We need an air-driven bellows pump for chemicals. The customers build wet benches for chip plants, where it circulates sulphuric, hydrochloric and hydrofluoric acid, ammonia, peroxide and pure water from the tank through a filter, day and night, at 10 to 100 °C. Nothing the liquid touches may be attacked or give off metal. The air around the pump carries acid fumes. If the barrier between liquid and air splits, the bench has to know. Its controller has a two-wire input that alarms when liquid bridges the wires.

I want 30 L/min with the bench's air valve shifting no more than 90 times a minute, and no gap in the flow longer than half a second. The tank can sit 1.5 m below the pump. Air is 2 to 5 bar, and the bench holds it to 4 bar once the liquid is above 40 °C. Somebody will shut the delivery line with the air on, and the pump has to stand that. Service is once a year. It must fit in 520 long, 380 deep and 420 high with its connections, and weigh no more than 25 kg, because one person lifts it in. The suction line comes from the front and the delivery line goes up, both with 1 inch flare fittings for 25 x 22 tube. Air lines have R3/8 taper threads, the tray takes M10 or M12 bolts, and the controller shifts the air on 24 V DC signals from the pump.

We'll make 600 a year. We're a fluoroplastics machining shop with lathes and mills, and we buy in castings and mouldings. Keep it to one casting mould for the whole pump.

---

**What the flow and the shut line ask for**

Running day and night at 80 strokes a minute is 42 million strokes between services, so strain and wear matter more than single loads. I choose 80 shifts a minute, below the 90 allowed. A bellows 154 mm outside and 112 inside has a mean diameter of 133 mm, or 13,900 mm². With 30 mm between reversals it sweeps 0.417 L, which is 33 L/min.

With the delivery shut, the trapped liquid holds the bellows. If a shift signal is missed with the line open, nothing does, and at 5 bar the same area gives 0.5 x 13,900 = 6.9 kN. A solid stop must take that, not the folds.

**One bellows or two**

A single bellows delivers on every second shift. At 90 shifts it needs 30/45 = 0.67 L a delivery, a 48 mm stroke on this area, and the flow stops for 0.67 s while it refills. That breaks the half-second limit. Two bellows back to back deliver in turn, and each one's air stroke refills the other, so no return spring is needed.

**Linking them without a seal in the acid**

A shaft through the middle would be shortest, but it needs sliding seals in the liquid. I take the motion out through the air side instead. Each bellows has a plate and a 19.95 mm shaft through its end plate to a cross arm, and two 13.9 mm rods join the arms outside the cylinders. The arm boxes and covers add 84 mm at each end. The length comes to 458 mm, which fits.

At mid-stroke each arm stands 17 mm from its end plate's hub, which is the stop. The stall load then runs straight from shaft to hub. On the M12 thread it is 6,900/84 = 82 MPa, and on the M10 screw in the plate 6,900/58 = 119 MPa.

At each reversal one chamber is still venting while the other fills. I estimate up to 4.6 kN through the arms. Half of it acts at 103 mm, so the bending is 237,000 N·mm on a modulus of about 1,790 mm³ at the shaft hole, or 132 MPa before stress concentration. The arms are 20 mm ferritic stainless.

**Folds that survive the stroke**

The bellows are PTFE, which cannot be injection moulded, so they are turned. Seven folds have 1.9 mm walls and rounded roots. At the stop, the 2.5 mm air gap between two folds closes by 17/7 = 2.4 mm, so the folds stay just open when cold. Hot PTFE grows and uses up the 0.07 mm left, so the new folds must leave more. Each wall bends 15/14 = 1.07 mm in normal running, a strain of about 3 x 1.9 x 1.07/14² = 3%. Thicker walls would resist collapse better but strain more.

**Valves inside the bellows**

An outside valve block would add joints that hold hot acid. Instead four valve cases screw into the head and reach into space the bellows must leave anyway. At the inward stop the bellows' end is still 15 mm from them.

One case serves suction and delivery by turning the poppet round. The seats are 18 mm, so the liquid passes at 2.2 m/s. The moulded PFA spring presses with 0.5 N when shut, and the valve opens at 0.5/254 mm² = 2 kPa. The poppet's legs end its lift at 6 mm.

The head is PFA, so that the PFA port tubes weld to it. Cases and poppets are turned PTFE.

**Sealing plastic to plastic, hot and cold**

A rubber ring at the head would sit in the liquid, and the FKM I use on the air side does not suit hot ammonia. Each bellows flange therefore has a tongue, 4.1 mm wide in a 4.0 groove, that seals by its flanks. The clamp load passes outside it through a flat rim, at 15,000/3,560 mm² = 4.2 MPa.

Air at 5 bar pushes an end plate off with 11 kN. Four M10 tie rods clamp with 15 kN, 65 MPa in each thread. A bare rod stretches only about 0.08 mm at that load, and creeping PTFE would soon use that up. Disc spring packs at both ends, each pressed 1.5 mm, let the stack settle about 0.8 mm before the clamp falls to 11 kN.

**End plates from one mould**

Each end plate is foot, handle, bearing, air inlet and arm box in one. At 1,200 a year a gravity die casting in A356 suits. The casting is symmetric, with an air boss and a switch pad on both sides. Milling opens only the front ones, which makes it right or left handed. It needs 1.5° draft, fillets and stock on the machined faces.

The cylinders are turned from 6063 tube to 157 mm bore and 11.5 mm wall. At 5 bar their hoop stress is 0.5 x 157/23 = 3.4 MPa. Cylinders and end plates are PTFE coated against fumes, with the fits masked.

**The other processes**

Shafts, link rods, bellows plates and targets are turned stainless, and running faces are ground. Arms and split flanges are laser cut, then drilled and tapped. Covers, caps, flare nuts, valve springs and switch holders are moulded, with draft and even walls. The bushes run dry, so they are turned from PTFE with 25% carbon.

**Telling the bench**

A target on each arm passes 1.1 mm from a 24 V inductive switch. It trips 13 mm from mid-stroke, 4 mm before the stop, and screws 2.5 mm either way to set the point. Low in each air chamber a PVDF plug holds two electrodes. The bench joins the two pairs in parallel on its leak input.

Switches, glands, disc springs, O-rings, rod seals, circlips, wire clips and fasteners are bought.

**Order of assembly**

1. Weld the straight tubes into the head, slide the nuts on, then flare the ends.
2. Load the valves and screw in their cases.
3. Join shafts, plates and bellows, and press the tongues into the head.
4. Slide on the cylinders with their O-rings, then the end plates with seals, bushes and leak plugs, with the cover tubes between them.
5. Slide the link rods through to line the plates up. Fit the tie rods and tighten crosswise on a flat table. Heat soak, let cool and tighten again.
6. Fit switches, wires and arms, set the trip points, then fit covers and caps.

**Check against the brief**

- Flow: 33 L/min swept at 80 shifts. Delivery against the filter, at 2 bar of air as well, is to be tested.
- Gap under half a second: to be tested at the reversal.
- Tank 1.5 m below: not met for pure water, weak acids and weak peroxide at 100 °C, or for hot ammonia and hot strong hydrochloric acid. For the rest, the valves open at 2 kPa; priming to be tested. Gas above the delivery seats leaves only with the flow and cuts output until then. Pure water at 100 °C can't be lifted: 101 - 14 - 2 leaves 85 kPa, where it boils at 95 °C. Weak acids and weak peroxide boil within a degree or two of that, and ammonia and strong hydrochloric acid boil sooner. Can the buyer set these tanks above the pump? Opening the valves takes 0.2 m and the flow takes more, to be tested.
- Liquids: met by material. Only PTFE and PFA touch them.
- Fumes: coated or stainless metal, apart from the masked fits, the switches' brass inserts and the leak wires' terminals, with covers over the moving frame; life to be tested. The cable glands and wire clips are nylon, which strong acids attack, and must change to PVDF or PP.
- Air at 5 bar: cylinders and tie rods are lightly stressed. The end plates' bending, over 21 million pulses a year, and the folds' collapse pressure at 40 °C must be worked out before release; the assembled pump is to be proof tested.
- Shut delivery line: to be tested. The trapped liquid then backs the folds.
- Air at 4 bar with hot liquid: not met. The folds are worse off when a shift is missed and the frame stands on its stop with the line open: I estimate that they collapse at 11 bar cold but at 4.5 bar at 100 °C, little above the 4 bar allowed. This is the weakest point, and hot acid could escape there. The walls must be thicker, with more folds to hold the strain, worked out and tested for collapse at 100 °C; it costs length and weight.
- Split alarm: to be tested, above all with pure water. Liquid must stand about 13 mm deep to reach the upper electrode.
- A year between services: to be tested. Bellows fatigue is unproven, and so is the rod seals' wear over 1,260 km a year. The arms, with stress concentration, run at an estimated 0.8 of their fatigue limit. Estimated bush wear is 0.07 mm a year, and a shaft would touch its end plate after 0.18. The tie rods need retightening once the PTFE has settled, which would be an extra service. Each pump is therefore heat soaked and retightened before delivery, and a test must show that it then settles under 0.8 mm a year, and under 1.4 mm with the soak included, which is all that a bellows plate clears its end plate by at the stop.
- Size: met as drawn, at 458 x 342 x 370 mm with the flare nuts pushed fully out. The new folds may add at most 62 mm of length.
- Mass: met as drawn, at 21.9 kg. The new folds may add at most 3.1 kg.
- Connections: met, with 1 inch flares to the front and upward, two Rc3/8 ports, 13 mm foot slots and 24 V switches.
- One casting mould: met.

**To be done next**

The model that follows has none of this yet:

1. Redraw the folds; release waits for their hot test.
2. Try out the heat soak; release waits for this too.
3. Ask the buyer about the tanks of hot water, ammonia, peroxide and weak or hydrochloric acid; release waits for the answer.
4. Change the cable glands and wire clips to PVDF or PP.
5. Work out the end plates' bending and the folds' collapse pressure at 40 °C; release waits for both.

design.py (build123d, millimetres) builds the pieces and their assembly, and ends with product, the parts list, where each made piece names the folder of its shop programs. Its other words: bodies: what moves as one, the first standing still; joins: how the copies of a body hold; joints: a tree, each at 0 in the pose drawn; holds_by: the pair that keeps a setting, or hand, or load; stops: copies that meet at the end of a range; springs: their two ends; order: each copy with the way it comes from, and how far; show: about six seconds of the product at work; yearly: how many are made in a year; spec: the ratings, loads, sizes and flows of such a product; harnesses: wires and cables with their ends, holds and runs, cut to length. Part 1 of 2:

FILE: design.py
"""Air-driven double-bellows chemical pump."""

from math import asin, cos, degrees, radians, sin, tan

from build123d import *


# Pieces on the pump's axis have z outward along it and y up; a size named _X counts from the pump's middle.
AXIS_H = 126
TRAVEL = 17  # each way, until an arm meets its hub
STROKE = 30
TRIP = 13  # each way, where a switch is set to trip: 0.05 s before the reversal and 0.1 s before the stop
RIGHT, LEFT = 1, -1
EDGE_BREAK = 0.3  # milled on the open cut edges of cylinders and end plates, and drawn only round the plates' inner faces
LEAD_IN = 0.5  # at the mouths of flare nuts, poppets and bellows plates
PIPE_D, PIPE_PITCH, PIPE_CORE, TAPER_CORE = 16.66, 1.337, 15, 14.5  # G3/8, and ISO 7 Rc3/8 at its gauge plane, with their tap drills

# Head and port tubes
HEAD_D, HEAD_X = 174.5, 20  # head and bellows flanges have the same room to swell in the skirts when hot
BOSS_D, BOSS_X = 106, 37  # carries the valve cases inside the bellows
TONGUE_R, GROOVE_W, GROOVE_DEPTH, GROOVE_EDGE = 74, 4, 4, 0.3  # the liquid seal, inside the clamped rim and the tube sockets
SEAL_FIT = 0.1  # interference of the wetted seals
TONGUE_W, TONGUE_H, TONGUE_LEAD = GROOVE_W + SEAL_FIT, GROOVE_DEPTH - 0.2, 0.6  # it seals by its flanks and bears no clamp load
OUTLET_OFF, INLET_OFF = 27, 21  # in front of and below the axis
SOCKET_FLOOR, TUBE_END, PASSAGE_D = 73, 234, 20  # sockets and passages
TUBE_D, TUBE_BORE, TUBE_L = 25, 22, TUBE_END - SOCKET_FLOOR
FLARE_D, FLARE_BORE, FLARE_L, FLARE_CONE = 31, 28.6, 22, 4  # for a 1 inch flare fitting
NUT_D, NUT_RIB_D, NUT_L, NUT_BACK, NUT_RIBS, NUT_AT = 42, 44.5, 38, 3.5, 16, (180, 185)
NUT_THREAD, NUT_PITCH, NUT_THREAD_L = 36.51, 2.117, 20  # 1-7/16-12 UN
NUT_BORE, NUT_THROAT, NUT_CHAMBER = 25.7, 2, 34  # the chamber lies under the thread's crests, so that the core unscrews
NIBS, NIB_W, NIB_L, NIB_D = 3, 4, 0.8, TUBE_D - 0.1  # nibs in the bore spring the tube's wall in: about 3 N of friction holds the nut's 0.4 N
NUT_BEVEL = 2

# Check valves
VALVE_OFF = 21
SEAT_D, SEAT_BEVEL, LIFT = 18, 1, 6
CASE_D, CASE_BORE, CASE_ROOM, CASE_L, CASE_NECK, CASE_FLATS, CASE_FLAT_L = 40, 30, 40, 44, 34, 36, 8
CASE_THREAD, CASE_PITCH, POCKET_DEPTH, POCKET_THREAD_L = 36, 1.5, 23, 16.5
CASE_GAP, CASE_NOSE, CASE_RELIEF, NOSE_SEAT_L = 0.2, 10, 3, 4
POPPET_D, POPPET_TIP, POPPET_HEAD, WING_D, WING_T, WING_ROOT, SPRING_SEAT, LEG_BORE = 22, 3, 4, 29.6, 4, 4.5, 10, 24.6
SPRING_D, SPRING_BORE, SPRING_LEAD, SPRING_GAP, SPRING_TURNS, SPRING_END = 24, 18, 7, 4, 4, 1.5
SPRING_FREE = SPRING_TURNS * SPRING_LEAD + SPRING_GAP + 2 * SPRING_END  # 5 more than between its seats: 0.5 N at 0.1 N/mm
GATE_FLAT = 0.6  # a flat along the coil sinks the gate's vestige, clear of the poppet's legs
FLOOR_X = BOSS_X - POCKET_DEPTH

# Bellows
FLANGE_T, RIM_T = 7, 5.5  # the rim bears the tie rods' 15 kN flat, at 4.2 MPa
FLANGE_RING_D, FLANGE_CORD = 157, 2
FOLD_OD, FOLD_ID, FOLDS, FOLD_WALL, FOLD_TIP = 154, 112, 7, 1.9, 3.5  # the folds collapse at 11 bar of air cold and 4.5 at 100 C
AIR_GAP, WET_GAP, ROOT_R = 2.5, 3, 0.75
FOLD_PITCH = AIR_GAP + WET_GAP + 2 * FOLD_WALL
NECK_D, NECK_AT, NECK_W = FOLD_ID + 2 * FOLD_TIP, FLANGE_T + FOLDS * FOLD_PITCH, 6.5
COLLAR_D, COLLAR_T, COLLAR_SQUEEZE = 130, 7, 0.2
SPLIT_BORE, SPLIT_T, SPLIT_GAP = NECK_D + 2, 5, 1  # the split flange leaves the last fold room to flex
BELLOWS_DEPTH, BELLOWS_L = NECK_AT - FOLD_WALL, NECK_AT + NECK_W + COLLAR_T

# Cylinders
CYLINDER_D, CYLINDER_BORE, SKIRT_BORE, SEAM = 180, 157, 176, 5
BLEND_R, BLEND_OUT = 4, 2.5  # the blend runs out on the end plate, which is a piece apart rather than cast on
BLEND_L = (BLEND_R**2 - (BLEND_R - BLEND_OUT) ** 2) ** 0.5
SEAL_BORE = FLANGE_RING_D + 2 * FLANGE_CORD  # the rebate that presses the flange's O-ring
KEY_W, KEY_L, KEY_ANGLE, KEY_PLAY = 20, 8, 45, 0.5
NOTCH_R, NOTCH_BLEND = 17.5, 6
SPIGOT_D, SPIGOT_L, SPIGOT_PLAY = 176, 3, 0.1

# End plates
PLATE_X, PLATE_T, PLATE_HALF, PLATE_TOP, PLATE_R, DRAFT = 130, 15, 98, 96, 12, 1.5
BLEND_X = PLATE_X - 0.3  # where a cylinder's blend ends
HANDLE_HALF, HANDLE_TOP, HANDLE_R, HANDLE_BAR, HANDLE_LEAN = 37.5, 145, 20, 4.5, 2
FOOT_L, FOOT_W, FOOT_T, SLOT_W, SLOT_AT, HEEL_R = 46, 40, 10, 13, 27, 3  # slots for M10 or M12 bolts
BOX_HALF, BOX_CROWN, BOX_R, BOX_H, BOX_WALL, CAST_FILLET, CAST_EDGE = 33.5, 121, 8, 42, 5, 3, 1.5
AIR_AT, AIR_BOSS_R, AIR_SPOT_D, AIR_SPOT, AIR_THREAD_L, AIR_CORE_L = 15.5, 16, 26, 1.5, 14, 18
AIR_D, AIR_INLET, AIR_DEPTH = 11, 70, 34
PAD_FACE, PAD_W, SENSOR_UP, SENSOR_AT, WINDOW_D, HOLDER_SCREWS = 35.5, 34, 41, 28.5, 19, 24
PAD_FROM = SENSOR_AT - 11
SET_SCREW_UP, SET_SCREW_AT = (73, 13, -73), 34
SET_SCREW_FACE = BOX_HALF + 0.2
HUB_D, HUB_H, HUB_BORE, HUB_FLOOR, SHAFT_HOLE, HUB_LEAD = 42, 31, 30, 6, 20.5, 1.5
CLIP_AT, CLIP_D, CLIP_SLOT = 27, 31.4, 1.3  # groove for DIN 472 30 x 1.2
END_RING_D, END_CORD, END_GROOVE_W, END_GROOVE_DEPTH = 160, 3, 4, 2.3
LINK_UP, LINK_SOCKET_D, LINK_SOCKET_DEPTH, LINK_SEAT_D = 103, 20.5, 8, 18  # sockets and bush seats
SLEEVE_CORD, SLEEVE_GROOVE_D, SLEEVE_GROOVE_W, SLEEVE_GROOVE_AT = 1.5, 22.3, 2, 1.2  # an O-ring in each socket
PROBE_DOWN, SPOT_D, SPOT_DEPTH, PROBE_RING_D, PROBE_CORD, PROBE_GLAND = 68, 26, 1, 18, 2, 1.5
POST_DOWN, POST_D, POST_H, POST_TAP_L, POST_CORE_L = 40, 12, 4, 8, 10  # carries the clip of the leak wires

# Tie rods and caps
ROD_AT, ROD_D, ROD_L, ROD_THREAD_L = 77, 10, 342, 20  # threads
PACK_SETS, SET_FLAT, SET_CONE = 5, 3.3, 0.15  # sets of three discs, each pressed 0.3: a rod's two packs follow 3 mm and take 1.5 of growth
PACK_H, WELL_D, WELL_DEPTH, WASHER_T = PACK_SETS * (SET_FLAT + SET_CONE), 22, 8, 2
CAP_D, CAP_L, CAP_WALL, CAP_R, CAP_RIBS, CAP_RIB_L, CAP_BOSS_AT = 27, 29, 2.5, 5, 8, 21, 20
CAP_BAND_D, CAP_BAND_L = 27.8, 3

# Moving frame
DISC_D, DISC_T, RECESS_D, DISC_HOLE, DISC_SINK = 152, 9, COLLAR_D + 0.2, 10.5, 23  # the sink takes an ISO 10642 M10 head
DISC_BOLT_CIRCLE, DISC_BOLTS, BOLT_D, BOLT_HOLE, COUNTERBORE_D, COUNTERBORE_DEPTH = 140, 8, 5, 5.5, 9.5, 8.2
DISC_X = HEAD_X + BELLOWS_L + DISC_T
ARM_X, ARM_T, ARM_MID_R, ARM_END_R, ARM_BORE, ARM_HOLE = PLATE_X + HUB_H + TRAVEL, 20, 24, 10, 12.5, 9
ARM_SEAT, ARM_MID_WELL, ARM_WELL = 15, 26, 16  # nuts and screw heads are sunk in the arm, to clear the cover
SHAFT_D, SHAFT_L, SHAFT_THREAD, SHAFT_OUT = 19.95, ARM_X - DISC_X, 12, 30
SHAFT_TAP, SHAFT_TAP_L, SHAFT_CORE, SHAFT_CORE_L = 10, 21, 8.5, 26
SHAFT_LEAD_D, SHAFT_LEAD_L, SHAFT_KEY, SHAFT_KEY_L = 18, 3, 6, 6
LINK_D, LINK_L, LINK_THREAD_L, LINK_HOLE_L = 13.9, 2 * ARM_X, 18, 23
BUSH_BORE, BUSH_L, LINK_BUSH_BORE, LINK_BUSH_L, LINK_BUSH_FLANGE, TIGHT = 20.25, 13, 14.25, 14, 2, 0.08  # pressing closes the bores by 0.1, and heat by as much again
SLEEVE_D, SLEEVE_WALL, SLEEVE_L = 20, 1.5, 270.5  # its end play lets the PTFE settle

# End covers
COVER_L, COVER_CROWN_R, COVER_WALL, COVER_EDGE_R, COVER_DRAFT = 57, 1800, 2.5, 6, 1
BADGE_W, BADGE_L, BADGE_UP = 22, 60, 22
TAB_W, TAB_T, TAB_L, TAB_FACE, TAB_HOLE = 12, 2, 15, BOX_HALF - BOX_WALL - 0.7, 5.5  # the set screws' cone points seat in the holes

# Sensors
HOLDER_W, HOLDER_L, HOLDER_T, HOLDER_BOSS_D, HOLDER_BOSS_H, GLAND_THREAD = 21, 31, 3, 16, 9, 12
SHELF_L, SHELF_AT, SHELF_IN, SHELF_T, SHELF_W, INSERT_D, CABLE_HOLE = 40, -3, 3, 3.5, 7, 3, 5.6  # the shelf for the switch
SWITCH_L, SWITCH_W, SWITCH_T, SWITCH_SCREWS = 27, 8, 5.5, (18, 26)
TARGET_D, TARGET_HEAD, TARGET_L, TARGET_THREAD, TARGET_NECK, TARGET_RELIEF, TARGET_SLOT = 14, 7, 35, 6, 4.6, 2, (1, 1.5)
TARGET_OFF = 10.3  # from the holder's axis: the head passes 1.1 from the switch's face
TARGET_X = PLATE_X + SENSOR_AT - SHELF_IN + TRIP
PIN_HOLE, PIN_L, PIN_PITCH, PIN_HEAD_D, PIN_HEAD_H, PIN_GLAND_D, PIN_GLAND_L = 3, 24, 9, 4.5, 1, 4.6, 1.4
PIN_WASHER_T, PIN_NUT_H, TERMINAL_T = 0.5, 2.4, 0.8
PROBE_HEAD_D, PROBE_HEAD_H, PROBE_FLATS, PROBE_L = 25, 6, 18, PLATE_T - SPOT_DEPTH - SPIGOT_L - PIN_HEAD_H
PIN_SHANK = PROBE_L + PROBE_HEAD_H

# Clip for the leak wires
P_CLIP_D = 3  # diameter of the cable or bundle that it holds
P_CLIP_W = 10  # width of the band
P_CLIP_T = 1.2  # thickness of the band
P_CLIP_BEND = 1  # inner radius of the upper leg's bend
P_CLIP_HOLE = 4.4  # screw hole
P_CLIP_HX = 9.5  # from the cable's axis to the screw
P_CLIP_END = 14.5  # from the cable's axis to the legs' end
P_CLIP_LEGS, P_CLIP_WASHER = 2 * P_CLIP_T + 0.2, 0.8

UP = (Align.CENTER, Align.CENTER, Align.MIN)
DOWN = (Align.CENTER, Align.CENTER, Align.MAX)
VALVES = [(-VALVE_OFF, VALVE_OFF), (VALVE_OFF, -VALVE_OFF)]  # discharge, suction
RODS = [(u * ROD_AT, v * ROD_AT) for u in (-1, 1) for v in (1, -1)]
LINKS = [(0, LINK_UP), (0, -LINK_UP)]
BOLTS = [(DISC_BOLT_CIRCLE / 2 * cos(radians(a)), DISC_BOLT_CIRCLE / 2 * sin(radians(a))) for a in [(k + 0.5) * 360 / DISC_BOLTS for k in range(DISC_BOLTS)]]
FOLD_STARTS = [FLANGE_T + k * FOLD_PITCH for k in range(FOLDS)]
TARGETS = [(0, SENSOR_UP + side * TARGET_OFF) for side in (RIGHT, LEFT)]  # the right switch looks up, the left one down


def turned(*points):
    """A body of revolution about z, from (diameter, z) corners."""
    with BuildPart() as body:
        with BuildSketch(Plane.XZ):
            Polygon(*[(d / 2, z) for d, z in points], align=None)
        revolve(axis=Axis.Z)
    return body.part


def ring(outside, bore, length, z=0):
    return turned((bore, z), (outside, z), (outside, z + length), (bore, z + length))


def flank(way, at):
    """The plane x = way * at, looking outward; its x is the piece's y."""
    return Plane(origin=(way * at, 0, 0), x_dir=(0, 1, 0), z_dir=(way, 0, 0))


def make_head():
    outer, inner, mouth = 2 * TONGUE_R + GROOVE_W, 2 * TONGUE_R - GROOVE_W, HEAD_X - GROOVE_EDGE
    with BuildPart() as head:
        add(turned((0, 0), (HEAD_D, 0), (HEAD_D, HEAD_X - 0.5), (HEAD_D - 1, HEAD_X), (BOSS_D, HEAD_X), (BOSS_D, BOSS_X - 1), (BOSS_D - 2, BOSS_X), (0, BOSS_X)))
        add(turned((inner, HEAD_X - GROOVE_DEPTH), (outer, HEAD_X - GROOVE_DEPTH), (outer, mouth), (outer + 2 * GROOVE_EDGE, HEAD_X),
                   (inner - 2 * GROOVE_EDGE, HEAD_X), (inner, mouth)), mode=Mode.SUBTRACT)
        core, thread_end, seat = CASE_THREAD - CASE_PITCH, BOSS_X - POCKET_THREAD_L, FLOOR_X + NOSE_SEAT_L
        pocket = turned((0, 0), (SEAT_D, 0), (SEAT_D, FLOOR_X - SEAT_BEVEL), (SEAT_D + 2 * SEAT_BEVEL, FLOOR_X), (CASE_NECK, FLOOR_X), (CASE_NECK, seat), (core, seat),
                        (core, thread_end), (CASE_THREAD, thread_end), (CASE_THREAD, BOSS_X), (0, BOSS_X))
        with Locations(*VALVES):
            add(pocket, mode=Mode.SUBTRACT)
        mirror(about=Plane.XY)
        for port, end in ((Plane((-OUTLET_OFF, 0, 0), z_dir=(0, 1, 0)), VALVE_OFF), (Plane((0, -INLET_OFF, 0), z_dir=(-1, 0, 0)), -VALVE_OFF)):
            add(port * turned((0, end), (PASSAGE_D, end), (PASSAGE_D, SOCKET_FLOOR), (TUBE_D, SOCKET_FLOOR), (TUBE_D, HEAD_D), (0, HEAD_D)), mode=Mode.SUBTRACT)
    return head.part


def make_port_tube():
    flare = TUBE_L - FLARE_L
    return turned((TUBE_BORE, 0), (TUBE_D, 0), (TUBE_D, flare - FLARE_CONE), (FLARE_D, flare), (FLARE_D, TUBE_L),
                  (FLARE_BORE, TUBE_L), (FLARE_BORE, flare + 0.5), (TUBE_BORE, flare - FLARE_CONE + 0.5))


def make_flare_nut():
    with BuildPart() as nut:
        with BuildSketch(Plane.XY.offset(NUT_L)):
            Circle(NUT_D / 2)
        extrude(amount=-NUT_L, taper=0.5)
        fillet(nut.edges().sort_by(Axis.Z)[0], 2)
        with BuildPart(mode=Mode.PRIVATE) as rib:
            with BuildSketch(Plane.XY.offset(NUT_L)):
                with Locations((NUT_RIB_D / 2, 0)):
                    Rectangle(3, 4.5, align=(Align.MAX, Align.CENTER))
            extrude(amount=6 - NUT_L, taper=0.5)
        with PolarLocations(0, NUT_RIBS):
            add(rib.part)
        add(turned((NUT_RIB_D, NUT_L - NUT_BEVEL), (NUT_RIB_D + 2, NUT_L - NUT_BEVEL), (NUT_RIB_D + 2, NUT_L), (NUT_RIB_D - 2 * NUT_BEVEL, NUT_L)), mode=Mode.SUBTRACT)
        add(flare_nut_room(), mode=Mode.SUBTRACT)
        add(turned((0, 0), (NUT_BORE + 2 * LEAD_IN, 0), (NUT_BORE, LEAD_IN), (NUT_BORE, NUT_THROAT), (0, NUT_THROAT)), mode=Mode.SUBTRACT)
        with BuildPart(mode=Mode.PRIVATE) as nib:
            add(turned((NUT_BORE, LEAD_IN), (NUT_BORE + 1, LEAD_IN), (NUT_BORE + 1, NUT_THROAT), (NIB_D, NUT_THROAT), (NIB_D, NUT_THROAT - NIB_L)))
            Box(NUT_D, NIB_W, NUT_L, align=(Align.MIN, Align.CENTER, Align.MIN), mode=Mode.INTERSECT)
        with PolarLocations(0, NIBS):
            add(nib.part)
    return nut.part


def flare_nut_room():
    """What the unscrewing core forms; a fixed pin forms the nibs, which stay clear of the flare when the nut is tight."""
    thread_end = NUT_L - NUT_THREAD_L
    return turned((0, NUT_THROAT), (NUT_BORE, NUT_THROAT), (NUT_BORE, NUT_BACK - 1), (NUT_BORE + 1.5, NUT_BACK), (NUT_CHAMBER - 1.5, NUT_BACK), (NUT_CHAMBER - 0.3, NUT_BACK + 0.6),
                  (NUT_CHAMBER, thread_end - 1), (NUT_THREAD, thread_end), (NUT_THREAD, NUT_L), (0, NUT_L))


def make_valve_case():
    """Its nose is tight in the head, and the liquid presses it tighter; the hole in its end is a discharge seat, or a suction valve's outlet."""
    relief, nose = POCKET_DEPTH - CASE_RELIEF, CASE_NECK + SEAL_FIT
    with BuildPart() as case:
        add(turned((CASE_BORE, CASE_GAP), (nose - 1, CASE_GAP), (nose, CASE_GAP + 1), (nose, CASE_NOSE - 1), (CASE_THREAD, CASE_NOSE), (CASE_THREAD, relief), (CASE_NECK, relief),
                   (CASE_NECK, POCKET_DEPTH), (CASE_D, POCKET_DEPTH), (CASE_D, CASE_L - 1), (CASE_D - 2, CASE_L), (SEAT_D, CASE_L),
                   (SEAT_D, CASE_ROOM + SEAT_BEVEL), (SEAT_D + 2 * SEAT_BEVEL, CASE_ROOM), (CASE_BORE, CASE_ROOM)))
        with Locations((0, 0, CASE_L)), GridLocations(CASE_FLATS + 10, 0, 2, 1):
            Box(10, CASE_D, CASE_FLAT_L, align=DOWN, mode=Mode.SUBTRACT)
    return case.part


def make_poppet():
    """A 45 degree cone on four wings; their legs guide it, centre the spring and end the lift."""
    seat, length = SEAT_D + 2 * SEAT_BEVEL, CASE_ROOM - LIFT
    with BuildPart() as poppet:
        with BuildSketch(Plane.XY.offset(-POPPET_TIP)) as cross:
            Rectangle(CASE_D, WING_T)
            Rectangle(WING_T, CASE_D)
            fillet(cross.vertices().sort_by_distance((0, 0, 0))[:4], WING_ROOT)
        extrude(amount=POPPET_TIP + length)
        with BuildSketch(Plane.XY.offset(-POPPET_TIP)) as head:
            Circle(POPPET_D / 2)
            Rectangle(CASE_D, WING_T)
            Rectangle(WING_T, CASE_D)
            fillet(head.vertices().sort_by_distance((0, 0, 0))[:8], WING_ROOT)
        extrude(amount=POPPET_TIP + POPPET_HEAD)
        add(turned((0, -POPPET_TIP), (seat - 2 * POPPET_TIP, -POPPET_TIP), (WING_D, (WING_D - seat) / 2), (WING_D, length),
                   (LEG_BORE + 2 * LEAD_IN, length), (LEG_BORE, length - LEAD_IN), (LEG_BORE, SPRING_SEAT), (0, SPRING_SEAT)), mode=Mode.INTERSECT)
    return poppet.part


def make_valve_spring():
    """A moulded coil of square section between two closed end rings, at its free length. Each half turn of its slot draws straight out to one side."""
    inner, outer, rise = SPRING_BORE / 2 - 1, SPRING_D / 2 + 1, SPRING_LEAD / 2
    edge = [(-outer, 0), (-inner, 0), (inner, rise), (outer, rise)]
    with BuildPart() as slot:
        with BuildSketch(Plane.YZ):
            Polygon(*edge, *[(y, z + SPRING_GAP) for y, z in reversed(edge)], align=None)
        extrude(amount=outer, taper=-0.5)
    with BuildPart() as spring:
        add(ring(SPRING_D, 0, SPRING_FREE))
        add(valve_spring_room(), mode=Mode.SUBTRACT)
        for k in range(2 * SPRING_TURNS):
            add(Pos(0, 0, SPRING_END + k * rise) * Rot(0, 0, 180 * k) * slot.part, mode=Mode.SUBTRACT)
        with BuildSketch(Plane.YZ):
            with Locations((SPRING_D / 2, SPRING_FREE / 2)):
                Rectangle(2 * GATE_FLAT, SPRING_FREE + 2)
        extrude(amount=SPRING_D / 2, both=True, taper=-1, mode=Mode.SUBTRACT)
    return spring.part


def valve_spring_room():
    return turned((0, 0), (SPRING_BORE + 0.2, 0), (SPRING_BORE - 0.2, SPRING_FREE / 2), (SPRING_BORE + 0.2, SPRING_FREE), (0, SPRING_FREE))


def make_bellows():
    with BuildPart() as bellows:
        with BuildSketch(Plane.XZ):
            Polygon((FOLD_ID / 2, 0), (HEAD_D / 2, 0), (HEAD_D / 2, RIM_T), (FOLD_OD / 2, RIM_T), (FOLD_OD / 2, NECK_AT), (COLLAR_D / 2, NECK_AT),
                    (COLLAR_D / 2, BELLOWS_L), (0, BELLOWS_L), (0, BELLOWS_DEPTH), (FOLD_ID / 2, BELLOWS_DEPTH), align=None)
            half = [((TONGUE_W - TONGUE_LEAD) / 2, -TONGUE_H), (TONGUE_W / 2, TONGUE_LEAD - TONGUE_H), (TONGUE_W / 2, 0)]
            with Locations((TONGUE_R, 0)):
                Polygon(*half, *[(-r, z) for r, z in reversed(half)], align=None)
            with Locations(*[(NECK_D / 2, z) for z in FOLD_STARTS]):  # outer grooves
                SlotOverall(FOLD_OD - FOLD_ID, AIR_GAP, align=Align.MIN, mode=Mode.SUBTRACT)
            with Locations(*[(0, z + AIR_GAP + FOLD_WALL) for z in FOLD_STARTS]):  # inner grooves
                RectangleRounded(FOLD_OD / 2 - FOLD_TIP, WET_GAP, ROOT_R, align=Align.MIN, mode=Mode.SUBTRACT)
            with Locations((NECK_D / 2, NECK_AT)):
                RectangleRounded(FOLD_OD - FOLD_ID, NECK_W, ROOT_R, align=Align.MIN, mode=Mode.SUBTRACT)
        revolve(axis=Axis.Z)
    return bellows.part


def make_cylinder(side):
    """Its skirt hides the head; a key on each rim enters the other, so that the notches line up. z counts from the pump's middle."""
    rim, shoulder, rebate, end, r = SEAM / 2, HEAD_X + RIM_T, HEAD_X + FLANGE_T, PLATE_X - SPIGOT_PLAY, CYLINDER_D / 2
    with BuildPart() as cylinder:
        with BuildSketch(Plane.XZ):
            with BuildLine():
                blend = RadiusArc((r, BLEND_X - BLEND_L), (r + BLEND_OUT, BLEND_X), BLEND_R)
                Polyline(blend @ 1, (r + BLEND_OUT, end), (SPIGOT_D / 2 - SPIGOT_PLAY, end), (SPIGOT_D / 2 - SPIGOT_PLAY, PLATE_X + SPIGOT_L), (CYLINDER_BORE / 2, PLATE_X + SPIGOT_L),
                         (CYLINDER_BORE / 2, rebate), (SEAL_BORE / 2, rebate), (SEAL_BORE / 2, shoulder), (SKIRT_BORE / 2, shoulder),
                         (SKIRT_BORE / 2, rim - KEY_L), (r, rim - KEY_L), blend @ 0)
            make_face()
        revolve(axis=Axis.Z)
        with BuildSketch(Plane.XY.offset(rim)):
            Circle(CYLINDER_D)
            with PolarLocations(r, 1, 180 - KEY_ANGLE):
                Rectangle(KEY_W, KEY_W, mode=Mode.SUBTRACT)
        extrude(amount=-KEY_L, mode=Mode.SUBTRACT)
        with BuildSketch(Plane.XY.offset(rim)):
            with PolarLocations(r, 1, KEY_ANGLE):
                Rectangle(KEY_W, KEY_W + 2 * KEY_PLAY)
        extrude(amount=KEY_L, mode=Mode.SUBTRACT)
        for port in (Plane((-side * OUTLET_OFF, 0, 0), (0, 0, 1), (0, 1, 0)), Plane((0, -INLET_OFF, 0), (0, 0, 1), (-side, 0, 0))):
            with BuildSketch(port) as notch:
                Circle(NOTCH_R)
                Rectangle(SEAM, 3 * NOTCH_R)
                fillet([v for v in notch.vertices() if abs(v.X - rim) < 0.01 and abs(v.Y) < NOTCH_R], NOTCH_BLEND)
            extrude(amount=CYLINDER_D, mode=Mode.SUBTRACT)
    return cylinder.part


def make_right_cylinder():
    return make_cylinder(RIGHT)


def make_left_cylinder():
    return make_cylinder(LEFT)


def box_outline(inset=0):
    """The rim of the arm box and of its cover: straight sides, crowned ends."""
    with BuildSketch() as outline:
        Circle(BOX_CROWN - inset)
        Rectangle(2 * (BOX_HALF - inset), 3 * BOX_CROWN, mode=Mode.INTERSECT)
        fillet(outline.vertices(), max(BOX_R - inset, 5))
    return outline.sketch


def plate_outline():
    crown = BOX_CROWN + 2
    with BuildSketch() as outline:
        half = [(PLATE_HALF - FOOT_W - 4, -crown), (PLATE_HALF - FOOT_W, -AXIS_H - 2), (PLATE_HALF, -AXIS_H - 2), (PLATE_HALF, PLATE_TOP),
                (HANDLE_HALF + HANDLE_LEAN, PLATE_TOP), (HANDLE_HALF, HANDLE_TOP)]
        Polygon(*half, *[(-x, y) for x, y in reversed(half)], align=None)
        for corner, radius in zip(half[3:], (PLATE_R, 6, HANDLE_R)):
            fillet([v for v in outline.vertices() if (Vector(abs(v.X), v.Y) - corner).length < 0.01], radius)
        with BuildSketch(mode=Mode.SUBTRACT) as grip:
            RectangleRounded(2 * (HANDLE_HALF - HANDLE_BAR), 2 * (HANDLE_TOP - HANDLE_BAR), HANDLE_R - HANDLE_BAR)
            Circle(crown, mode=Mode.SUBTRACT)
            split(bisect_by=Plane.ZX)
            fillet(grip.vertices().group_by(Axis.Y)[0], CAST_FILLET)
    return outline.sketch


def end_casting(stock=0):
    """One symmetric casting serves both ends. Soles, pads and hub carry machining stock, and `stock` is that of the inner face."""
    slope = tan(radians(DRAFT))
    with BuildPart() as casting:
        with Locations((0, 0, PLATE_T)):
            Box(3 * PLATE_HALF, 3 * HANDLE_TOP, PLATE_T + stock, align=DOWN)
        with BuildSketch(Plane.XY.offset(BOX_H)):
            add(box_outline())
        extrude(amount=PLATE_T - BOX_H, taper=-DRAFT)
        with BuildSketch(Plane.XY.offset(BOX_H)):
            add(box_outline(BOX_WALL))
        extrude(amount=PLATE_T - BOX_H, taper=DRAFT, mode=Mode.SUBTRACT)
        add(turned((0, PLATE_T), (HUB_D + 1, PLATE_T), (HUB_D, HUB_H + 1.5), (0, HUB_H + 1.5)))
        add(Pos(0, -POST_DOWN, PLATE_T) * turned((0, 0), (POST_D + 0.4, 0), (POST_D, POST_H), (0, POST_H)))
        add(turned((0, HUB_FLOOR + 2), (HUB_BORE - 9, HUB_FLOOR + 2), (HUB_BORE - 5, HUB_FLOOR + 4), (HUB_BORE - 3, HUB_H + 2), (0, HUB_H + 2)), mode=Mode.SUBTRACT)
        fillet(casting.edges().filter_by_position(Axis.Z, PLATE_T - 0.01, PLATE_T + 0.01).filter_by(lambda e: e.length < 2 * BOX_CROWN), CAST_FILLET)
        for way in (1, -1):
            with BuildSketch(Plane.YZ.offset(way * (BOX_HALF - 1))) as boss:  # air boss
                with Locations((0, AIR_AT)):
                    Circle(AIR_BOSS_R)
                Rectangle(4 * AIR_BOSS_R, 2 * PLATE_T)
                fillet([v for v in boss.vertices() if abs(v.X) < AIR_BOSS_R and abs(v.Y - PLATE_T) < 0.01], 6)
                split(bisect_by=Plane.ZX.offset(1))
            extrude(amount=way * PLATE_HALF)
            with BuildSketch(Plane.XY.offset(PLATE_T)):  # pad for the sensor holder
                with Locations((way * (BOX_HALF + 0.5), SENSOR_UP)):
                    Rectangle(7, PAD_W + 1)
            extrude(amount=BOX_H - PLATE_T, taper=DRAFT)
            with BuildPart() as foot:
                with BuildSketch(Plane.YZ.offset(way * (PLATE_HALF - FOOT_W - 1))) as profile:
                    top = FOOT_T - AXIS_H
                    Polygon((-AXIS_H - 3, 1), (top + 6, 1), (top + 6, PLATE_T), (top + (FOOT_L - PLATE_T) * slope, PLATE_T), (top, FOOT_L), (-AXIS_H - 3, FOOT_L), align=None)
                    fillet(profile.vertices().sort_by_distance((top, PLATE_T))[0], CAST_FILLET)
                extrude(amount=way * (FOOT_W + 2))
                draft(foot.faces().sort_by(Axis.X)[0 if way > 0 else -1], Plane.XY, DRAFT)
        with BuildSketch(Plane.XY.offset(-stock)):
            add(plate_outline())
        extrude(amount=FOOT_L + stock, taper=DRAFT, mode=Mode.INTERSECT)
        fillet(casting.edges().filter_by_position(Axis.Z, PLATE_T - 0.01, PLATE_T + 0.01).sort_by(Axis.Y)[-1], CAST_EDGE)  # runs on all round, down to the feet
    return casting.part


def make_end_plate(side):
    """Only the front air boss and the front pad are opened, which makes the plate right or left handed."""
    front = -side
    with BuildPart() as plate:
        add(end_casting())
        chamfer(plate.faces().sort_by(Axis.Z)[0].edges(), EDGE_BREAK)
        with BuildPart(mode=Mode.SUBTRACT):
            with Locations((0, -AXIS_H, 0)):  # soles
                Box(3 * PLATE_HALF, 10, 3 * FOOT_L, align=(Align.CENTER, Align.MAX, Align.CENTER))
            with BuildSketch(Plane.YZ):  # heels
                with Locations((HEEL_R - AXIS_H, HEEL_R)):
                    Rectangle(HEEL_R, HEEL_R, align=Align.MAX)
                    Circle(HEEL_R, mode=Mode.SUBTRACT)
            extrude(amount=PLATE_HALF + 1, both=True)
            with BuildSketch(Plane.XZ.offset(AXIS_H)):
                with Locations((0, SLOT_AT + FOOT_L / 2)), GridLocations(2 * PLATE_HALF - FOOT_W, 0, 2, 1):
                    SlotCenterToCenter(FOOT_L, SLOT_W, rotation=90)
            extrude(amount=-2 * FOOT_T)
            add(turned((0, 0), (SPIGOT_D, 0), (SPIGOT_D, SPIGOT_L), (SHAFT_HOLE, SPIGOT_L), (SHAFT_HOLE, HUB_FLOOR), (HUB_BORE, HUB_FLOOR),
                       (HUB_BORE, HUB_H - HUB_LEAD), (HUB_BORE + 2 * HUB_LEAD * tan(radians(30)), HUB_H), (HUB_D + 2, HUB_H), (HUB_D + 2, BOX_H), (0, BOX_H)))
            add(ring(CLIP_D, 0, CLIP_SLOT, CLIP_AT))
            add(ring(END_RING_D + END_CORD + END_GROOVE_W, END_RING_D + END_CORD - END_GROOVE_W, END_GROOVE_DEPTH, SPIGOT_L))
            with Locations(*LINKS):
                Cylinder(LINK_SOCKET_D / 2, LINK_SOCKET_DEPTH, align=UP)
                Cylinder(LINK_SEAT_D / 2, PLATE_T + 1, align=UP)
            with Locations((0, 0, SLEEVE_GROOVE_AT)), Locations(*LINKS):
                Cylinder(SLEEVE_GROOVE_D / 2, SLEEVE_GROOVE_W, align=UP)
            with Locations(*RODS):
                Cylinder((ROD_D + 1) / 2, PLATE_T, align=UP)
            with Locations((0, -PROBE_DOWN)):
                Cylinder(PIPE_D / 2, PLATE_T, align=UP)
            with Locations((0, 0, PLATE_T - WELL_DEPTH)), Locations(*RODS):
                Cylinder(WELL_D / 2, PLATE_T, align=UP)
            with Locations((0, -PROBE_DOWN, PLATE_T - SPOT_DEPTH)):
                Cylinder(SPOT_D / 2, 2, align=UP)
                Cylinder(PROBE_RING_D / 2 + PROBE_CORD, PROBE_GLAND, align=DOWN)
            with Locations((0, -POST_DOWN, PLATE_T + POST_H)):  # M4
                Cylinder(2, POST_TAP_L, align=DOWN)
                Cylinder(1.65, POST_CORE_L, align=DOWN)
        with BuildPart(mode=Mode.SUBTRACT):
            with Locations(Pos(0, 0, AIR_AT) * flank(front, PLATE_HALF).location):  # air port
                for d, depth in ((AIR_SPOT_D, AIR_SPOT), (PIPE_D, AIR_THREAD_L), (TAPER_CORE, AIR_CORE_L), (AIR_D, AIR_DEPTH)):
                    Cylinder(d / 2, depth, align=DOWN)
                with Locations((0, 0, -AIR_DEPTH)):
                    Cone(0, AIR_D / 2, 2, align=DOWN)
            with Locations((front * AIR_INLET, 0)):
                Cylinder((AIR_D - 1) / 2, AIR_AT, align=UP)
            with Locations((front * (PAD_FACE + 2), SENSOR_UP, PAD_FROM)):
                Box(4, PAD_W + 2, BOX_H, align=UP)
            with Locations(Pos(0, SENSOR_UP, SENSOR_AT) * flank(front, PAD_FACE).location):  # sensor window
                Cylinder(WINDOW_D / 2, 2 * BOX_WALL, align=DOWN)
                with GridLocations(HOLDER_SCREWS, 0, 2, 1):
                    Cylinder(1.5, 2 * BOX_WALL, align=DOWN)
            with Locations(*[(0, up, SET_SCREW_AT) for up in SET_SCREW_UP]):
                Cylinder(3, 2 * PAD_FACE, rotation=(0, 90, 0))
    return plate.part


def make_right_end_plate():
    return make_end_plate(RIGHT)


def make_left_end_plate():
    return make_end_plate(LEFT)


def cover_body(inset):
    with BuildPart() as body:
        extrude(box_outline(inset), COVER_L + 1, taper=COVER_DRAFT)
        with Locations((0, 0, COVER_L - COVER_CROWN_R)):
            Cylinder(COVER_CROWN_R - inset, 3 * BOX_HALF, rotation=(0, 90, 0), mode=Mode.INTERSECT)
        fillet(body.faces().sort_by(lambda f: f.bounding_box().min.Z)[-1].edges(), COVER_EDGE_R - inset)
    return body.part


def cover_moulding():
    with BuildPart() as cover:
        with BuildSketch(Plane.XY.offset(-TAB_L)):  # tabs reach into the arm box and take the set screws
            with Locations(*[(way * (TAB_FACE - TAB_T / 2), up) for way in (1, -1) for up in SET_SCREW_UP]):
                Rectangle(TAB_T, TAB_W)
        extrude(amount=TAB_L + COVER_L, taper=-0.5)
        with BuildSketch():  # a rib ties each tab to the wall
            with Locations(*[(way * (TAB_FACE + 2), up) for way in (1, -1) for up in SET_SCREW_UP]):
                Rectangle(6, 1.2)
        extrude(amount=COVER_L, taper=-0.5)
        add(cover_body(1) + Box(2 * BOX_HALF, 2 * BOX_CROWN, TAB_L, align=DOWN, mode=Mode.PRIVATE), mode=Mode.INTERSECT)
        add(cover_body(0) - cover_body(COVER_WALL))
        with BuildSketch(Plane.XY.offset(COVER_L - 1)):  # the sunk oval of the badge
            with Locations((0, BADGE_UP)):
                Ellipse(BADGE_W / 2, BADGE_L / 2)
        extrude(amount=2, mode=Mode.SUBTRACT)
    return cover.part


def make_end_cover():
    with BuildPart() as cover:
        add(cover_moulding())
        with Locations(*[(0, up, SET_SCREW_AT - BOX_H) for up in SET_SCREW_UP]):
            Cylinder(TAB_HOLE / 2, 2 * BOX_HALF, rotation=(0, 90, 0), mode=Mode.SUBTRACT)
    return cover.part


def make_tie_rod():
    end = ROD_L / 2
    return turned((0, -end), (ROD_D - 2, -end), (ROD_D, 1 - end), (ROD_D, end - 1), (ROD_D - 2, end), (0, end))


def cap_body(inset):
    with BuildPart() as body:
        with BuildSketch():
            Circle(CAP_D / 2 - inset)
        extrude(amount=CAP_L - inset, taper=1)
        fillet(body.edges().sort_by(Axis.Z)[-1], CAP_R - inset)
    return body.part


def make_nut_cap():
    with BuildPart() as cap:
        add(cap_body(0))
        add(turned((0, 0), (CAP_BAND_D, 0), (CAP_BAND_D - 0.1, CAP_BAND_L), (0, CAP_BAND_L)))
        with BuildPart(mode=Mode.PRIVATE) as rib:
            with BuildSketch(Plane((CAP_D / 2, 0, 0))):
                Rectangle(2.4, 1.6)
            with BuildSketch(Plane((CAP_D / 2 - 0.8, 0, CAP_RIB_L))):
                Rectangle(1.2, 1)
            loft()
        with PolarLocations(0, CAP_RIBS):
            add(rib.part)
        add(cap_body(CAP_WALL), mode=Mode.SUBTRACT)
        roof = CAP_L - CAP_WALL
        add(turned((ROD_D, CAP_BOSS_AT), (ROD_D + 4.5, CAP_BOSS_AT), (ROD_D + 5, roof), (ROD_D, roof)))  # screws on the rod's end
        add(turned((0, CAP_L - 0.5), (2.5, CAP_L - 0.5), (3.5, CAP_L), (0, CAP_L)), mode=Mode.SUBTRACT)
    return cap.part


def make_bellows_plate():
    """Its rim stands short of the split flange, so that the screws squeeze the collar first."""
    rim = COLLAR_SQUEEZE - DISC_T - COLLAR_T
    with BuildPart() as plate:
        add(turned((DISC_HOLE, 0), (DISC_HOLE, (DISC_SINK - DISC_HOLE) / 2 - DISC_T), (DISC_SINK, -DISC_T), (RECESS_D, -DISC_T), (RECESS_D, rim + LEAD_IN),
                   (RECESS_D + 2 * LEAD_IN, rim), (DISC_D, rim), (DISC_D, -0.5), (DISC_D - 1, 0)))
        with Locations(*BOLTS):
            CounterBoreHole(BOLT_HOLE / 2, COUNTERBORE_D / 2, COUNTERBORE_DEPTH)
    return plate.part


def make_split_flange():
    with BuildPart() as flange:
        add(ring(DISC_D, SPLIT_BORE, SPLIT_T))
        with Locations(*BOLTS):
            Hole(BOLT_D / 2)
        split(bisect_by=Plane.XZ.offset(SPLIT_GAP / 2))
    return flange.part


def make_shaft():
    """A cone leads it through the rod seal; a key in its end holds it while the nut is tightened."""
    end = SHAFT_L + SHAFT_OUT
    floor = end - SHAFT_KEY_L - 2
    with BuildPart() as shaft:
        add(turned((0, SHAFT_CORE_L + 1.5), (SHAFT_CORE, SHAFT_CORE_L), (SHAFT_CORE, SHAFT_TAP_L), (SHAFT_TAP, SHAFT_TAP_L), (SHAFT_TAP, 0),
                   (SHAFT_D, 0), (SHAFT_D, SHAFT_L - SHAFT_LEAD_L), (SHAFT_LEAD_D, SHAFT_L), (SHAFT_THREAD, SHAFT_L), (SHAFT_THREAD, end - 1.2), (SHAFT_THREAD - 2.4, end),
                   (SHAFT_KEY, end), (SHAFT_KEY, floor), (0, floor - 1.1)))
        with BuildSketch(Plane.XY.offset(end)):
            RegularPolygon(SHAFT_KEY / 2, 6, major_radius=False)
        extrude(amount=-SHAFT_KEY_L, mode=Mode.SUBTRACT)
    return shaft.part


def arm_tangents():
    """Where a flank of the arm touches its middle and its end."""
    rise = (ARM_MID_R - ARM_END_R) / LINK_UP
    run = (1 - rise**2) ** 0.5
    return (ARM_MID_R * run, ARM_MID_R * rise), (ARM_END_R * run, LINK_UP + ARM_END_R * rise)


def make_cross_arm():
    (x0, y0), (x1, y1) = arm_tangents()
    with BuildPart() as arm:
        with BuildSketch():
            with BuildLine():
                RadiusArc((ARM_MID_R, 0), (x0, y0), -ARM_MID_R)
                Line((x0, y0), (x1, y1))
                RadiusArc((x1, y1), (0, LINK_UP + ARM_END_R), -ARM_END_R)
                mirror(about=Plane.YZ)
                mirror(about=Plane.XZ)
            make_face()
            Circle(ARM_BORE / 2, mode=Mode.SUBTRACT)
            with Locations(*LINKS):
                Circle(ARM_HOLE / 2, mode=Mode.SUBTRACT)
            with Locations(*TARGETS):
                Circle(TARGET_THREAD / 2, mode=Mode.SUBTRACT)
        extrude(amount=ARM_T, dir=(0, 0, 1))
        with BuildSketch(Plane.XY.offset(ARM_SEAT)):
            Circle(ARM_MID_WELL / 2)
            with Locations(*LINKS, *TARGETS):
                Circle(ARM_WELL / 2)
        extrude(amount=ARM_T - ARM_SEAT, mode=Mode.SUBTRACT)
    return arm.part


def make_target():
    """Its head passes across the switch's face. Turning it in the arm sets the trip point, 2.5 each way, and a nut locks it."""
    start = TARGET_HEAD + TARGET_RELIEF
    with BuildPart() as target:
        add(turned((0, 0), (TARGET_D, 0), (TARGET_D, TARGET_HEAD), (TARGET_NECK, TARGET_HEAD), (TARGET_NECK, start), (TARGET_THREAD, start),
                   (TARGET_THREAD, TARGET_L - 0.7), (TARGET_NECK, TARGET_L), (0, TARGET_L)))
        with Locations((0, 0, TARGET_L)):
            Box(TARGET_D, *TARGET_SLOT, align=DOWN, mode=Mode.SUBTRACT)
    return target.part


def make_link_rod():
    half = [(LINK_D, ARM_X - 0.5), (LINK_D - 1, ARM_X), (8, ARM_X), (8, ARM_X - LINK_THREAD_L), (6.8, ARM_X - LINK_THREAD_L), (6.8, ARM_X - LINK_HOLE_L), (0, ARM_X - LINK_HOLE_L - 2)]
    return turned(*[(d, -z) for d, z in reversed(half)], *half)


def make_rod_cover_tube():
    half = [(SLEEVE_D, SLEEVE_L / 2 - 1), (SLEEVE_D - 1, SLEEVE_L / 2), (SLEEVE_D - 2 * SLEEVE_WALL, SLEEVE_L / 2)]
    return turned(*[(d, -z) for d, z in reversed(half)], *half)


def make_centre_bush():
    d = HUB_BORE + TIGHT
    return turned((BUSH_BORE, 0), (d - 1, 0), (d, 1), (d, BUSH_L), (BUSH_BORE, BUSH_L))


def make_link_bush():
    d = LINK_SEAT_D + TIGHT
    return turned((LINK_BUSH_BORE, 0), (SLEEVE_D, 0), (SLEEVE_D, LINK_BUSH_FLANGE), (d, LINK_BUSH_FLANGE), (d, LINK_BUSH_L - 1), (d - 1, LINK_BUSH_L), (LINK_BUSH_BORE, LINK_BUSH_L))


def holder_moulding():
    """The gland's boss stands on its outer face (+z); a shelf carries the switch in through the window, clear of the arm (+x) and facing the target (+y)."""
    with BuildPart() as holder:
        with BuildSketch():
            RectangleRounded(HOLDER_W, HOLDER_L, 2)
        extrude(amount=HOLDER_T, taper=1)
        with BuildSketch(Plane.XY.offset(HOLDER_T)):
            Circle(HOLDER_BOSS_D / 2)
        extrude(amount=HOLDER_BOSS_H - HOLDER_T, taper=1)
        add(turned((0, 0), (CABLE_HOLE, 0), (CABLE_HOLE, 1.5), (GLAND_THREAD, 1.5), (GLAND_THREAD, HOLDER_BOSS_H), (0, HOLDER_BOSS_H)), mode=Mode.SUBTRACT)
        with GridLocations(0, HOLDER_SCREWS, 1, 2):
            Hole(1.7)
        with BuildSketch():
            with Locations((-SHELF_IN, SHELF_AT - SHELF_T / 2)):
                Rectangle(SHELF_W, SHELF_T)
        extrude(amount=-SHELF_L, taper=0.5)
    return holder.part


def make_sensor_holder():
    with BuildPart() as holder:
        add(holder_moulding())
        with Locations(*[(-SHELF_IN, SHELF_AT, -at) for at in SWITCH_SCREWS]):
            Cylinder(INSERT_D / 2, 3 * SHELF_T, rotation=(90, 0, 0), mode=Mode.SUBTRACT)
    return holder.part


def make_electrode_holder():
    """An insulating G3/8 plug, low in the air chamber; O-rings seal its shoulder and both electrodes."""
    with BuildPart() as holder:
        add(turned((0, -PROBE_L), (PIPE_D - 2, -PROBE_L), (PIPE_D, 1 - PROBE_L), (PIPE_D, -2), (PIPE_D - 2, -2), (PIPE_D - 2, 0), (PROBE_HEAD_D, 0), (PROBE_HEAD_D, PROBE_HEAD_H), (0, PROBE_HEAD_H)))
        with Locations((0, 0, 2)), PolarLocations(PROBE_FLATS / 2 + 5, 6):
            Box(10, PROBE_HEAD_D, PROBE_HEAD_H, align=UP, mode=Mode.SUBTRACT)
        with Locations((0, 0, PROBE_HEAD_H)), GridLocations(0, PIN_PITCH, 1, 2):
            CounterBoreHole(PIN_HOLE / 2, PIN_GLAND_D / 2, PIN_GLAND_L)
    return holder.part


def make_electrode():
    """One nut draws its head onto the holder, and a second clamps the wire's ring terminal."""
    d = PIN_HOLE + TIGHT
    return turned((0, -PIN_HEAD_H), (PIN_HEAD_D, -PIN_HEAD_H), (PIN_HEAD_D, 0), (d, 0), (d, PIN_SHANK - 0.3), (PIN_HOLE, PIN_SHANK - 0.1), (PIN_HOLE, PIN_L - 0.4), (PIN_HOLE - 0.8, PIN_L), (0, PIN_L))


# Bought parts


def hexagon(flats, height, z=0):
    with BuildPart() as body:
        with BuildSketch(Plane.XY.offset(z)):
            RegularPolygon(flats / 2, 6, major_radius=False)
        extrude(amount=height)
        add(turned((0, z), (flats - 0.5, z), (1.2 * flats, z + 1.2), (1.2 * flats, z + height - 1.2), (flats - 0.5, z + height), (0, z + height)), mode=Mode.INTERSECT)
    return body.part


def make_nut(d, flats, height):
    with BuildPart() as nut:
        add(hexagon(flats, height))
        Hole(d / 2)
    return nut.part


def socketed(body, key):
    with BuildPart() as screw:
        add(body)
        with BuildSketch(Plane.XY.offset(body.bounding_box().max.Z)):
            RegularPolygon(key / 2, 6, major_radius=False)
        extrude(amount=-0.7 * key, mode=Mode.SUBTRACT)
    return screw.part


def make_screw(d, length, key, head_d):
    return socketed(turned((0, -length), (d, -length), (d, 0), (head_d, 0), (head_d, 0.9 * d), (head_d - d / 5, d), (0, d)), key)


def make_shaft_screw():
    return socketed(turned((0, -25), (10, -25), (10, -6.2), (22.4, 0), (0, 0)), 6)


def make_set_screw():
    """Its origin is where the cone has the size of a tab's hole."""
    tip = (1.5 - TAB_HOLE) / 2
    return socketed(turned((0, tip), (1.5, tip), (6, tip + 2.25), (6, tip + 7.5), (5, tip + 8), (0, tip + 8)), 3)


def make_pan_screw(d, length):
    with BuildPart() as screw:
        add(turned((0, -length), (d, -length), (d, 0), (2 * d, 0), (2 * d, 0.35 * d), (1.2 * d, 0.8 * d), (0, 0.8 * d)))
        with Locations((0, 0, 0.8 * d)):
            for angle in (0, 90):
                Box(d, d / 4, d, rotation=(0, 0, angle), mode=Mode.SUBTRACT)
    return screw.part


def make_o_ring(bore, cord):
    with BuildPart() as o_ring:
        Torus((bore + cord) / 2, cord / 2)
    return o_ring.part


def make_disc_springs():
    """The sets meet in turn at their inner and outer edges; the first stands on its outer edge."""
    outer, inner = [(19, 0), (20, 0)], [(10.2, SET_CONE)]
    for k in range(1, PACK_SETS):
        z = k * PACK_H / PACK_SETS
        if k % 2:
            outer += [(20, z - SET_CONE), (11.2, z), (20, z + SET_CONE)]
        else:
            inner += [(10.2, z - SET_CONE), (19, z), (10.2, z + SET_CONE)]
    return turned(*outer, (20, PACK_H - SET_CONE), (11.2, PACK_H), (10.2, PACK_H), *reversed(inner))

def make_wire_clip():
    r, b = P_CLIP_D / 2 + P_CLIP_T / 2, P_CLIP_BEND + P_CLIP_T / 2  # to the middle of the band: the loop, the upper leg's bend
    zl, zu = r + P_CLIP_T / 2, 1.5 * P_CLIP_T + 0.2
    fall = asin((zl - zu - b) / (r + b))
    xb = (r + b) * cos(fall)
    deg = degrees(fall)
    with BuildPart() as band:
        with BuildLine(Plane.XZ) as path:
            Line((P_CLIP_END, P_CLIP_T / 2), (0, P_CLIP_T / 2))
            CenterArc((0, zl), r, -90, -270 - deg)
            CenterArc((xb, zu + b), b, 180 - deg, 90 + deg)
            Line((xb, zu), (P_CLIP_END, zu))
        with BuildSketch(Plane(origin=(P_CLIP_END, 0, P_CLIP_T / 2), x_dir=(0, 1, 0), z_dir=(-1, 0, 0))):
            Rectangle(P_CLIP_W, P_CLIP_T)
        sweep(path=path.line)
        with Locations((P_CLIP_HX, 0)):
            Cylinder(P_CLIP_HOLE / 2, 10, mode=Mode.SUBTRACT)
        fillet(band.edges().filter_by(Axis.Z).group_by(Axis.X)[-1], 0.4 * P_CLIP_W)  # the legs' rounded ends
    return band.part


def make_rod_seal():
    """The heel lies on z = 0, the lips open toward the air."""
    return turned((20.2, 0), (18.8, -5), (18.8, -6.2), (20.5, -7), (23, -7), (25, -3.5), (27, -7), (29.5, -7), (31.2, -6.2), (31.2, -5), (29.8, 0))


def make_circlip():
    with BuildPart() as clip:
        with BuildSketch():
            Circle(CLIP_D / 2)
            with Locations((0, -0.6)):
                Circle(CLIP_D / 2 - 2.4, mode=Mode.SUBTRACT)
            with Locations((0, -12.3)), GridLocations(9.6, 0, 2, 1):
                Circle(2.3)
                Circle(1, mode=Mode.SUBTRACT)
            Rectangle(5.6, CLIP_D, align=(Align.CENTER, Align.MAX), mode=Mode.SUBTRACT)
        extrude(amount=1.2)
    return clip.part


def make_gland():
    with BuildPart() as gland:
        add(ring(14.4, 0, 8, 13))
        fillet(gland.edges().sort_by(Axis.Z)[-1], 3.5)
        add(ring(GLAND_THREAD, 0, 20, -7))
        add(hexagon(15, 4, 1))
        add(hexagon(15, 8, 6))
        add(turned((0, -7), (7.8, -7), (7.8, 5), (4.6, 8), (4.6, 21), (0, 21)), mode=Mode.SUBTRACT)
    return gland.part


def make_switch():
    """It senses through its +y face, at the end that lies on z = 0."""
    with BuildPart() as switch:
        Box(SWITCH_W, SWITCH_T, SWITCH_L, align=(Align.CENTER, Align.MIN, Align.MIN))
        with Locations(*[Location((0, SWITCH_T, SHELF_L - at), (-90, 0, 0)) for at in SWITCH_SCREWS]):
            CounterBoreHole(1.2, 2.5, 3)
    return switch.part


def at(side, x, u=0, v=0):
    """A place on one half of the pump: x from the middle, u across, v above the axis; its z points outward."""
    return Plane((0, 0, AXIS_H), (0, side, 0), (side, 0, 0)).location * Pos(u, v, x)


SIDES = (RIGHT, LEFT)
FLIP = Rot(180, 0, 0)
PORTS = [Pos(0, -OUTLET_OFF, AXIS_H), Pos(0, 0, AXIS_H - INLET_OFF) * Rot(90, 0, 0)]  # outlet, inlet
CASES = [at(s, FLOOR_X, s * u, v) for s in SIDES for u, v in VALVES]
SEATS = [place if k % 2 else place * Pos(0, 0, CASE_ROOM) * FLIP for k, place in enumerate(CASES)]
ROD_ENDS = [at(s, PLATE_X + PLATE_T - WELL_DEPTH, s * u, v) for s in SIDES for u, v in RODS]
HOLDERS = [Plane((s * (PLATE_X + SENSOR_AT), -PAD_FACE, AXIS_H + SENSOR_UP), (s, 0, 0), (0, -1, 0)).location for s in SIDES]
SWITCHES = [place * Pos(-SHELF_IN, SHELF_AT, 0) * Rot(-0.5, 0, 0) * Pos(0, 0, -SHELF_L) for place in HOLDERS]
INSERTS = [place * Pos(-SHELF_IN, SHELF_AT - z * tan(radians(0.5)), -z) * Rot(-90, 0, 0) for place in HOLDERS for z in SWITCH_SCREWS]
PROBES = [at(s, PLATE_X + PLATE_T - SPOT_DEPTH, 0, -PROBE_DOWN) for s in SIDES]
STUDS = [place * Pos(0, v * PIN_PITCH / 2, PROBE_HEAD_H) for place in PROBES for v in (1, -1)]
CLIPS = [at(s, PLATE_X + PLATE_T + POST_H, 0, -POST_DOWN) * Rot(0, 0, 90 - 90 * s) for s in SIDES]

if __name__ == "__main__":
    tube, flare_nut, case, poppet, spring = make_port_tube(), make_flare_nut(), make_valve_case(), make_poppet(), make_valve_spring()
    bellows, bellows_plate, split_flange, shaft, arm = make_bellows(), make_bellows_plate(), make_split_flange(), make_shaft(), make_cross_arm()
    link_rod, cover_tube, centre_bush, link_bush = make_link_rod(), make_rod_cover_tube(), make_centre_bush(), make_link_bush()
    tie_rod, cap, cover, holder = make_tie_rod(), make_nut_cap(), make_end_cover(), make_sensor_holder()
    probe, electrode, rod_nut, plate_screw, set_screw = make_electrode_holder(), make_electrode(), make_nut(10, 16, 8.4), make_screw(BOLT_D, 14, 4, 8.5), make_set_screw()
    assembly = Compound(children=[
        at(RIGHT, 0) * make_head(),  # Head-1
        *[place * Pos(0, 0, SOCKET_FLOOR) * tube for place in PORTS],  # Port tube
        *[place * Pos(0, 0, z) * flare_nut for place, z in zip(PORTS, NUT_AT)],  # Flare nut
        *[place * case for place in CASES],  # Valve case
        *[place * poppet for place in SEATS],  # Poppet
